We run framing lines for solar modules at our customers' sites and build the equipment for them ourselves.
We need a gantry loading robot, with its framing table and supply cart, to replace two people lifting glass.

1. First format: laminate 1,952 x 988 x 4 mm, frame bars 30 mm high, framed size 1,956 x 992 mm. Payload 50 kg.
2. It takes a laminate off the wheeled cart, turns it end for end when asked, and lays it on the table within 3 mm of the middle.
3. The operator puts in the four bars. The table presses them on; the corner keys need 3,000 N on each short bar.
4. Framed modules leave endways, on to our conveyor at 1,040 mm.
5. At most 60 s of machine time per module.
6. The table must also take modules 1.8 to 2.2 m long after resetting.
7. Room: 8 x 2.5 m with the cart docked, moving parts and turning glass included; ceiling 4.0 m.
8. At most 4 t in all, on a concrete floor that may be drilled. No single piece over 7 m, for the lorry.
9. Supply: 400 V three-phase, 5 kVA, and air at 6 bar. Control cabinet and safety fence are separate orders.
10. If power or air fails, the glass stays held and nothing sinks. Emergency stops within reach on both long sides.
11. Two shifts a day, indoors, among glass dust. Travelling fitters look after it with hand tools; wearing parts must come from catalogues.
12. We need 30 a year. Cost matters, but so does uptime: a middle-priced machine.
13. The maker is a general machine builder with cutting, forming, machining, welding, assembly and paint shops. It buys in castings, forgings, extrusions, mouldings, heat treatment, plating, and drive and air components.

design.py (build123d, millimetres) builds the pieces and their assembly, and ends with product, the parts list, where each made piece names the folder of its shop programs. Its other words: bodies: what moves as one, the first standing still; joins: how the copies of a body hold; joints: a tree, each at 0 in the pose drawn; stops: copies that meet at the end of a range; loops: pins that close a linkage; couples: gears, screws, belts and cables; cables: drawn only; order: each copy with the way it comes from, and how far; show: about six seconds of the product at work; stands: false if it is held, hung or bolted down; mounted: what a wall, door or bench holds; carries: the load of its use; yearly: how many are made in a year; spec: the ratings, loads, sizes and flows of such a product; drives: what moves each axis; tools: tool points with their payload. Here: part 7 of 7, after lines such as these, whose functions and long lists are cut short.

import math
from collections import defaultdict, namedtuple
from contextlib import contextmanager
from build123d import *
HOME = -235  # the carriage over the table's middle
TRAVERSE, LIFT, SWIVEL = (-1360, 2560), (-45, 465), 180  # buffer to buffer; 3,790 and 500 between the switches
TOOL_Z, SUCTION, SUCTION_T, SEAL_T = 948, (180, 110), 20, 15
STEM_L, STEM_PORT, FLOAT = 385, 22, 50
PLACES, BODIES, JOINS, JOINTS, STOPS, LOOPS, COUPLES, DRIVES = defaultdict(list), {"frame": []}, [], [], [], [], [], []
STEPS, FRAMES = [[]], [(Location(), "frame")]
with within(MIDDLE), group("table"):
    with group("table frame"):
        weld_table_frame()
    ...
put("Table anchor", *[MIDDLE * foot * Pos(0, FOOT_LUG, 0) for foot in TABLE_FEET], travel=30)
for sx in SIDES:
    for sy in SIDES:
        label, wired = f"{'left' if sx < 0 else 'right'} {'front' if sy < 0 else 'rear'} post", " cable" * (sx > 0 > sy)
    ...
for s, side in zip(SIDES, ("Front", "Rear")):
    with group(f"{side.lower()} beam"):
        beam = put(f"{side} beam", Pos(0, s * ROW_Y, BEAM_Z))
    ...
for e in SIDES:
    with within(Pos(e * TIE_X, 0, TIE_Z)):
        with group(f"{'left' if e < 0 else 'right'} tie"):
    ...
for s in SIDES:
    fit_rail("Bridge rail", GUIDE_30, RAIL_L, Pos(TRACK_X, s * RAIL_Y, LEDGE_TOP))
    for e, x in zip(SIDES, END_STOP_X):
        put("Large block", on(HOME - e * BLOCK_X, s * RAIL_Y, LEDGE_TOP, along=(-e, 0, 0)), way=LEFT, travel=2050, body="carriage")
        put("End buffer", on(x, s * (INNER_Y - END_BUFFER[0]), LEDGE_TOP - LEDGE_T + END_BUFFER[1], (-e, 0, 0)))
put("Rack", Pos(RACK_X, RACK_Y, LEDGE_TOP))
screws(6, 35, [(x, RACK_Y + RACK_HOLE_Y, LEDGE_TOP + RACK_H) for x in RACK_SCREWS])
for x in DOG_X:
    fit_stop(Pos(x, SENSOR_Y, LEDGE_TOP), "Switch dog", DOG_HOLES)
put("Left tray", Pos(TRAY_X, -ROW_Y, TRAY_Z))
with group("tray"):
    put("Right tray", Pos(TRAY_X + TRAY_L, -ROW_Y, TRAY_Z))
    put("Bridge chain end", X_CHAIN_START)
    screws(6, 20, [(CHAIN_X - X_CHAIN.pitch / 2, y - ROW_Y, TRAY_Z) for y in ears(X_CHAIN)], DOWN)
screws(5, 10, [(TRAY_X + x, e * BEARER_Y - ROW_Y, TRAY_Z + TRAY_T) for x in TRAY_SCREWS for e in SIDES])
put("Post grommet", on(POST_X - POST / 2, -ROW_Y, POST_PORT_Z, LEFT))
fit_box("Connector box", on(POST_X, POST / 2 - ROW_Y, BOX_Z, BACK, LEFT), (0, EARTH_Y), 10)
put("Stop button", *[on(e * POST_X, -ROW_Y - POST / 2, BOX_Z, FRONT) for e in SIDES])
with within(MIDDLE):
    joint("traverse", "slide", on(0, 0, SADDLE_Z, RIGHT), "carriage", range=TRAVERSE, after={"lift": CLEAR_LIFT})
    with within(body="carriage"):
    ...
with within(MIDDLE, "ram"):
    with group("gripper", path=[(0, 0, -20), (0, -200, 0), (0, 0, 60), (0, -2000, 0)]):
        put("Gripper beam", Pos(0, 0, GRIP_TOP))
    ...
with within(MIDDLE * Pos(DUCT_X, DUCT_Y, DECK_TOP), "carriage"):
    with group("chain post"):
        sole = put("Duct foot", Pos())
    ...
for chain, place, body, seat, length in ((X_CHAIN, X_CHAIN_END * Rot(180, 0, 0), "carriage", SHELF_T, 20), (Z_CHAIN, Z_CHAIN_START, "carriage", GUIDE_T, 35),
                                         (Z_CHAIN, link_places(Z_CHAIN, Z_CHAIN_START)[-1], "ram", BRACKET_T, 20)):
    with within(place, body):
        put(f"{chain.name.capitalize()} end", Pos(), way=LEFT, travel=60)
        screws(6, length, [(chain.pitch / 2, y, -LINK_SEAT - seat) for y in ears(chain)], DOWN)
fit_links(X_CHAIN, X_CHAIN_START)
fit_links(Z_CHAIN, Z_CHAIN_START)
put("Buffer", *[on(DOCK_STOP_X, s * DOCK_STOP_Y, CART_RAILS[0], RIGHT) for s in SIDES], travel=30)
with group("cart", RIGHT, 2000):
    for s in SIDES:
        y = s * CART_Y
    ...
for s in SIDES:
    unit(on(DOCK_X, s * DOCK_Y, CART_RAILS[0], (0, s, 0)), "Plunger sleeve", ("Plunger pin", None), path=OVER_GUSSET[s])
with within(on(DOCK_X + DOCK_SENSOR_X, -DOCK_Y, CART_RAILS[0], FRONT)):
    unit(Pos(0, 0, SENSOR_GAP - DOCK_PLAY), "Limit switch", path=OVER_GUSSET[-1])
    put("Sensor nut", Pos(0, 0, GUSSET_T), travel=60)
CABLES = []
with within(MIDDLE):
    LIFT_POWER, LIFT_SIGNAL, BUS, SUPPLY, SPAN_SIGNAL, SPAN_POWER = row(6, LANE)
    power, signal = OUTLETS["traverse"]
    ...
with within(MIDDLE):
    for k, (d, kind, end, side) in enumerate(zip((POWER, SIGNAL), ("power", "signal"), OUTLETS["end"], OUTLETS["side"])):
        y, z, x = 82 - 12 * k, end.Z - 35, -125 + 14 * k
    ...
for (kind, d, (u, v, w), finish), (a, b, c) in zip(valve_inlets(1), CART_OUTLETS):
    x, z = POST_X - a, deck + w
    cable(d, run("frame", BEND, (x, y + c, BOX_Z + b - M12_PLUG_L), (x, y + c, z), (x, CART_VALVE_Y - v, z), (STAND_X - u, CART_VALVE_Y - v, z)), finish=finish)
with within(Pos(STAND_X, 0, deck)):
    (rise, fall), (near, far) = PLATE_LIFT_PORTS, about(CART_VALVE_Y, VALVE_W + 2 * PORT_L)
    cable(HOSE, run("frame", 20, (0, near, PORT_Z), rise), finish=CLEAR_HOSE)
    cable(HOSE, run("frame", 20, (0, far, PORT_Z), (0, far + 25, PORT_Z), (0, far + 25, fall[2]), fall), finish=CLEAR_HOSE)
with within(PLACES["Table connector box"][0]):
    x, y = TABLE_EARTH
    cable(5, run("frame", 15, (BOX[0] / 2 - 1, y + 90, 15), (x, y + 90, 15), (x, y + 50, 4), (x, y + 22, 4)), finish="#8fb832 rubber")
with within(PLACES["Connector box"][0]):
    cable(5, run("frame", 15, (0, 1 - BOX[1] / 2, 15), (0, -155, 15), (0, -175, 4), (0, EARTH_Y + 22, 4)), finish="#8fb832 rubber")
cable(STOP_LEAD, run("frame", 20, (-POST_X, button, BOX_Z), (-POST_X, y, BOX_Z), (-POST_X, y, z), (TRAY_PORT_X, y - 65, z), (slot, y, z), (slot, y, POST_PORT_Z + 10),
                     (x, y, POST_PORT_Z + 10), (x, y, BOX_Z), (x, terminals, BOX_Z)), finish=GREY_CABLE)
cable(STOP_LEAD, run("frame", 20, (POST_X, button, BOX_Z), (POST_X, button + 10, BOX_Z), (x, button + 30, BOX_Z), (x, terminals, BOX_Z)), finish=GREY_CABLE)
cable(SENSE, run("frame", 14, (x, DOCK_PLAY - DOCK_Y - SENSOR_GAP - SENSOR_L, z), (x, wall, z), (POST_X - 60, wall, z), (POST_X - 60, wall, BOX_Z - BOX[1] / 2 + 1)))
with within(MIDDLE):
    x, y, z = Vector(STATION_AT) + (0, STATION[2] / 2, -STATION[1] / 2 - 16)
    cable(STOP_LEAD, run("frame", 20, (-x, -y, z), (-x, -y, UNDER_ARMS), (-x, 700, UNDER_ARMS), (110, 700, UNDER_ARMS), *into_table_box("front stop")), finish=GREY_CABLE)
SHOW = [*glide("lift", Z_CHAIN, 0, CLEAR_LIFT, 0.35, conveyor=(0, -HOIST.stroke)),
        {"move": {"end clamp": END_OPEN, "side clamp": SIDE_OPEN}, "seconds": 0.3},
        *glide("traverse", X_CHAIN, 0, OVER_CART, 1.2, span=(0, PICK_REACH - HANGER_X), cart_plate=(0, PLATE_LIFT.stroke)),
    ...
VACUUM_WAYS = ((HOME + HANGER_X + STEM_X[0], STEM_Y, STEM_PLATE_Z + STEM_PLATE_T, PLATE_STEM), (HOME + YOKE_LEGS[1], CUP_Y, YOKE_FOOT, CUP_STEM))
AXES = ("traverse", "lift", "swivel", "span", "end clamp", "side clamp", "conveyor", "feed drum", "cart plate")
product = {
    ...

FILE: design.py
    "joins": JOINS,  # screws on moving bodies, rails and racks also get medium threadlocker, which is not listed
    "joints": JOINTS,
    "loops": LOOPS,
    "couples": COUPLES,
    "drives": sorted(DRIVES, key=lambda drive: (*AXES, drive["joint"]).index(drive["joint"])),
    "stops": [{"joint": "traverse", "at": TRAVERSE[0], "between": ["Carriage web-1", "End buffer-1"]}, {"joint": "traverse", "at": TRAVERSE[1], "between": ["Carriage web-2", "End buffer-2"]},
              {"joint": "lift", "at": LIFT[0], "between": ["Upper lug-1", "Buffer-1"]}, {"joint": "lift", "at": LIFT[1], "between": ["Lower lug-1", "Buffer-2"]},
              {"joint": "swivel", "at": 0, "between": ["Stop lever-1", "Shock absorber-2"]}, {"joint": "swivel", "at": SWIVEL, "between": ["Stop lever-1", "Shock absorber-1"]}, *STOPS],
    "tools": [{"on": "Gripper beam-1", "at": [HOME, 0, TOOL_Z], "payload_kg": 50}],
    # The cabinet stands apart. Its cables plug into the connector boxes on the right front post and behind the table.
    # Rails:  400 V three-phase, 5 kVA, breaker 16 A, to the servo drives, which guard their motors | 24 V 10 A from the cabinet's supply, an electronic fuse of 2 A for each lead | air, 6 bar, 400 l/min
    # Cables 1, 2:    traverse servo, drive 3.5 A (10 A peak), 4 x 1.5 mm2; its encoder, 5 V from the drive
    # Cables 3, 4:    lift servo, drive 5 A (14 A peak), 4 x 1.5 mm2, with a pair for the brake, 24 V 0.9 A from the drive's brake output; its encoder
    # Cables 5, 6:    span servo, drive 2.5 A (7 A peak), 4 x 1.5 mm2; its encoder
    # Cable 7:        air from the cabinet's filter and regulator to the valve terminal
    # Cables 8, 9:    fieldbus with 24 V 2 A to the input module and on to the valve terminal, and a pair from the safety relay to the dump valve, 24 V 0.2 A
    # Cables 10-13:   traverse and lift limit switches to inputs 1 to 4 of the input module
    # Cables 14, 15:  the swivel cylinder's reed switches to the valve terminal's inputs
    # Cables 16-23:   hoses from the 5/2 valve to the swivel's cylinder, and from two ejectors to the yoke's four cups
    # Cables 24-31:   hoses from four ejectors to the suction plates, and from the 3/2 valve to their lifters
    # Cables 32-35:   grease to the lift's upper blocks, the ball nut and the rack's brush; the other blocks' nipples point outward for a gun
    # Cables 36-39:   the table's two servos, drives 2.5 A (7 A peak), and their encoders
    # Cable 40:       feed motor, 400 V 0.5 A from its contactor and overload relay
    # Cable 41:       the stop button behind the table, two channels
    # Cables 42-77:   to each end slide air and fieldbus with 24 V 0.5 A for its valves, and sixteen hoses from these to its holders, rests, pop-ups and pushers
    # Cables 78-87:   air and two outputs, 24 V 0.1 A, to the conveyor's valve, and eight hoses from it to the four cylinders
    # Cables 88-93:   on each fence two bar sensors to its junction box, and from there to two inputs in the cabinet
    # Cables 94-97:   air and two outputs, 24 V 0.1 A, to the cart's valve, plugged in under the post's box after docking; two hoses to its cylinder
    # Cables 98, 99:  earth, 6 mm2, from each box to the table and the post; carriage, ram, gripper and conveyor are earthed through their motors' cables
    # Cables 100, 101: the front posts' stop buttons, two channels each
    # Cable 102:      the dock's sensor to an input in the cabinet; without a cart there is no pick
    # Cable 103:      the stop button in front of the table, two channels
    # The control locks the table's two servos while the robot's three run.
    # Each ejector's suction and blow-off valve, 24 V 0.04 A, has an output of its terminal's bus node; the blow-off enters on the cups' side of the check valve and frees the glass.
    # Each of the four stop buttons opens both channels of the safety relay: the drives brake and lose their torque, the feed's contactor drops,
    # the lift's brake closes, and the dump valve vents the swivel's cylinder. A check valve keeps the lifters' air. The ejectors are fed ahead of the dump valve, and keep the glass.
    # The valves of table and cart lose their 24 V: the pushers spring back, and the piloted check valves stop the other cylinders where they are.
    # The cell's fence and gate switch, on the same relay, are left out with the cabinet
    "cables": CABLES,
    "order": STEPS[0],  # each weldment is painted before anything is screwed to it, and cables are laid last
    "show": SHOW,
    "stands": False,
    "mounted": [f"{piece}-{k + 1}" for piece in ("Foot", "Anchor", "Table anchor") for k in range(len(PLACES[piece]))],
    "carries": [{"on": [f"{piece}-{k + 1}" for k in range(4)], "newtons": 500} for piece in ("Suction plate", "Oval cup")],
    "spec": {"grams": 3010000, "volts": 400, "watts": 5000,
             "flows": [{"of": "air", "bar": 0.6, "in": [x, y, z + stem.foot - 15], "out": [x, y - STEM_PORT + 3, z + stem.port], "bore": 4} for x, y, z, stem in VACUUM_WAYS]},
}
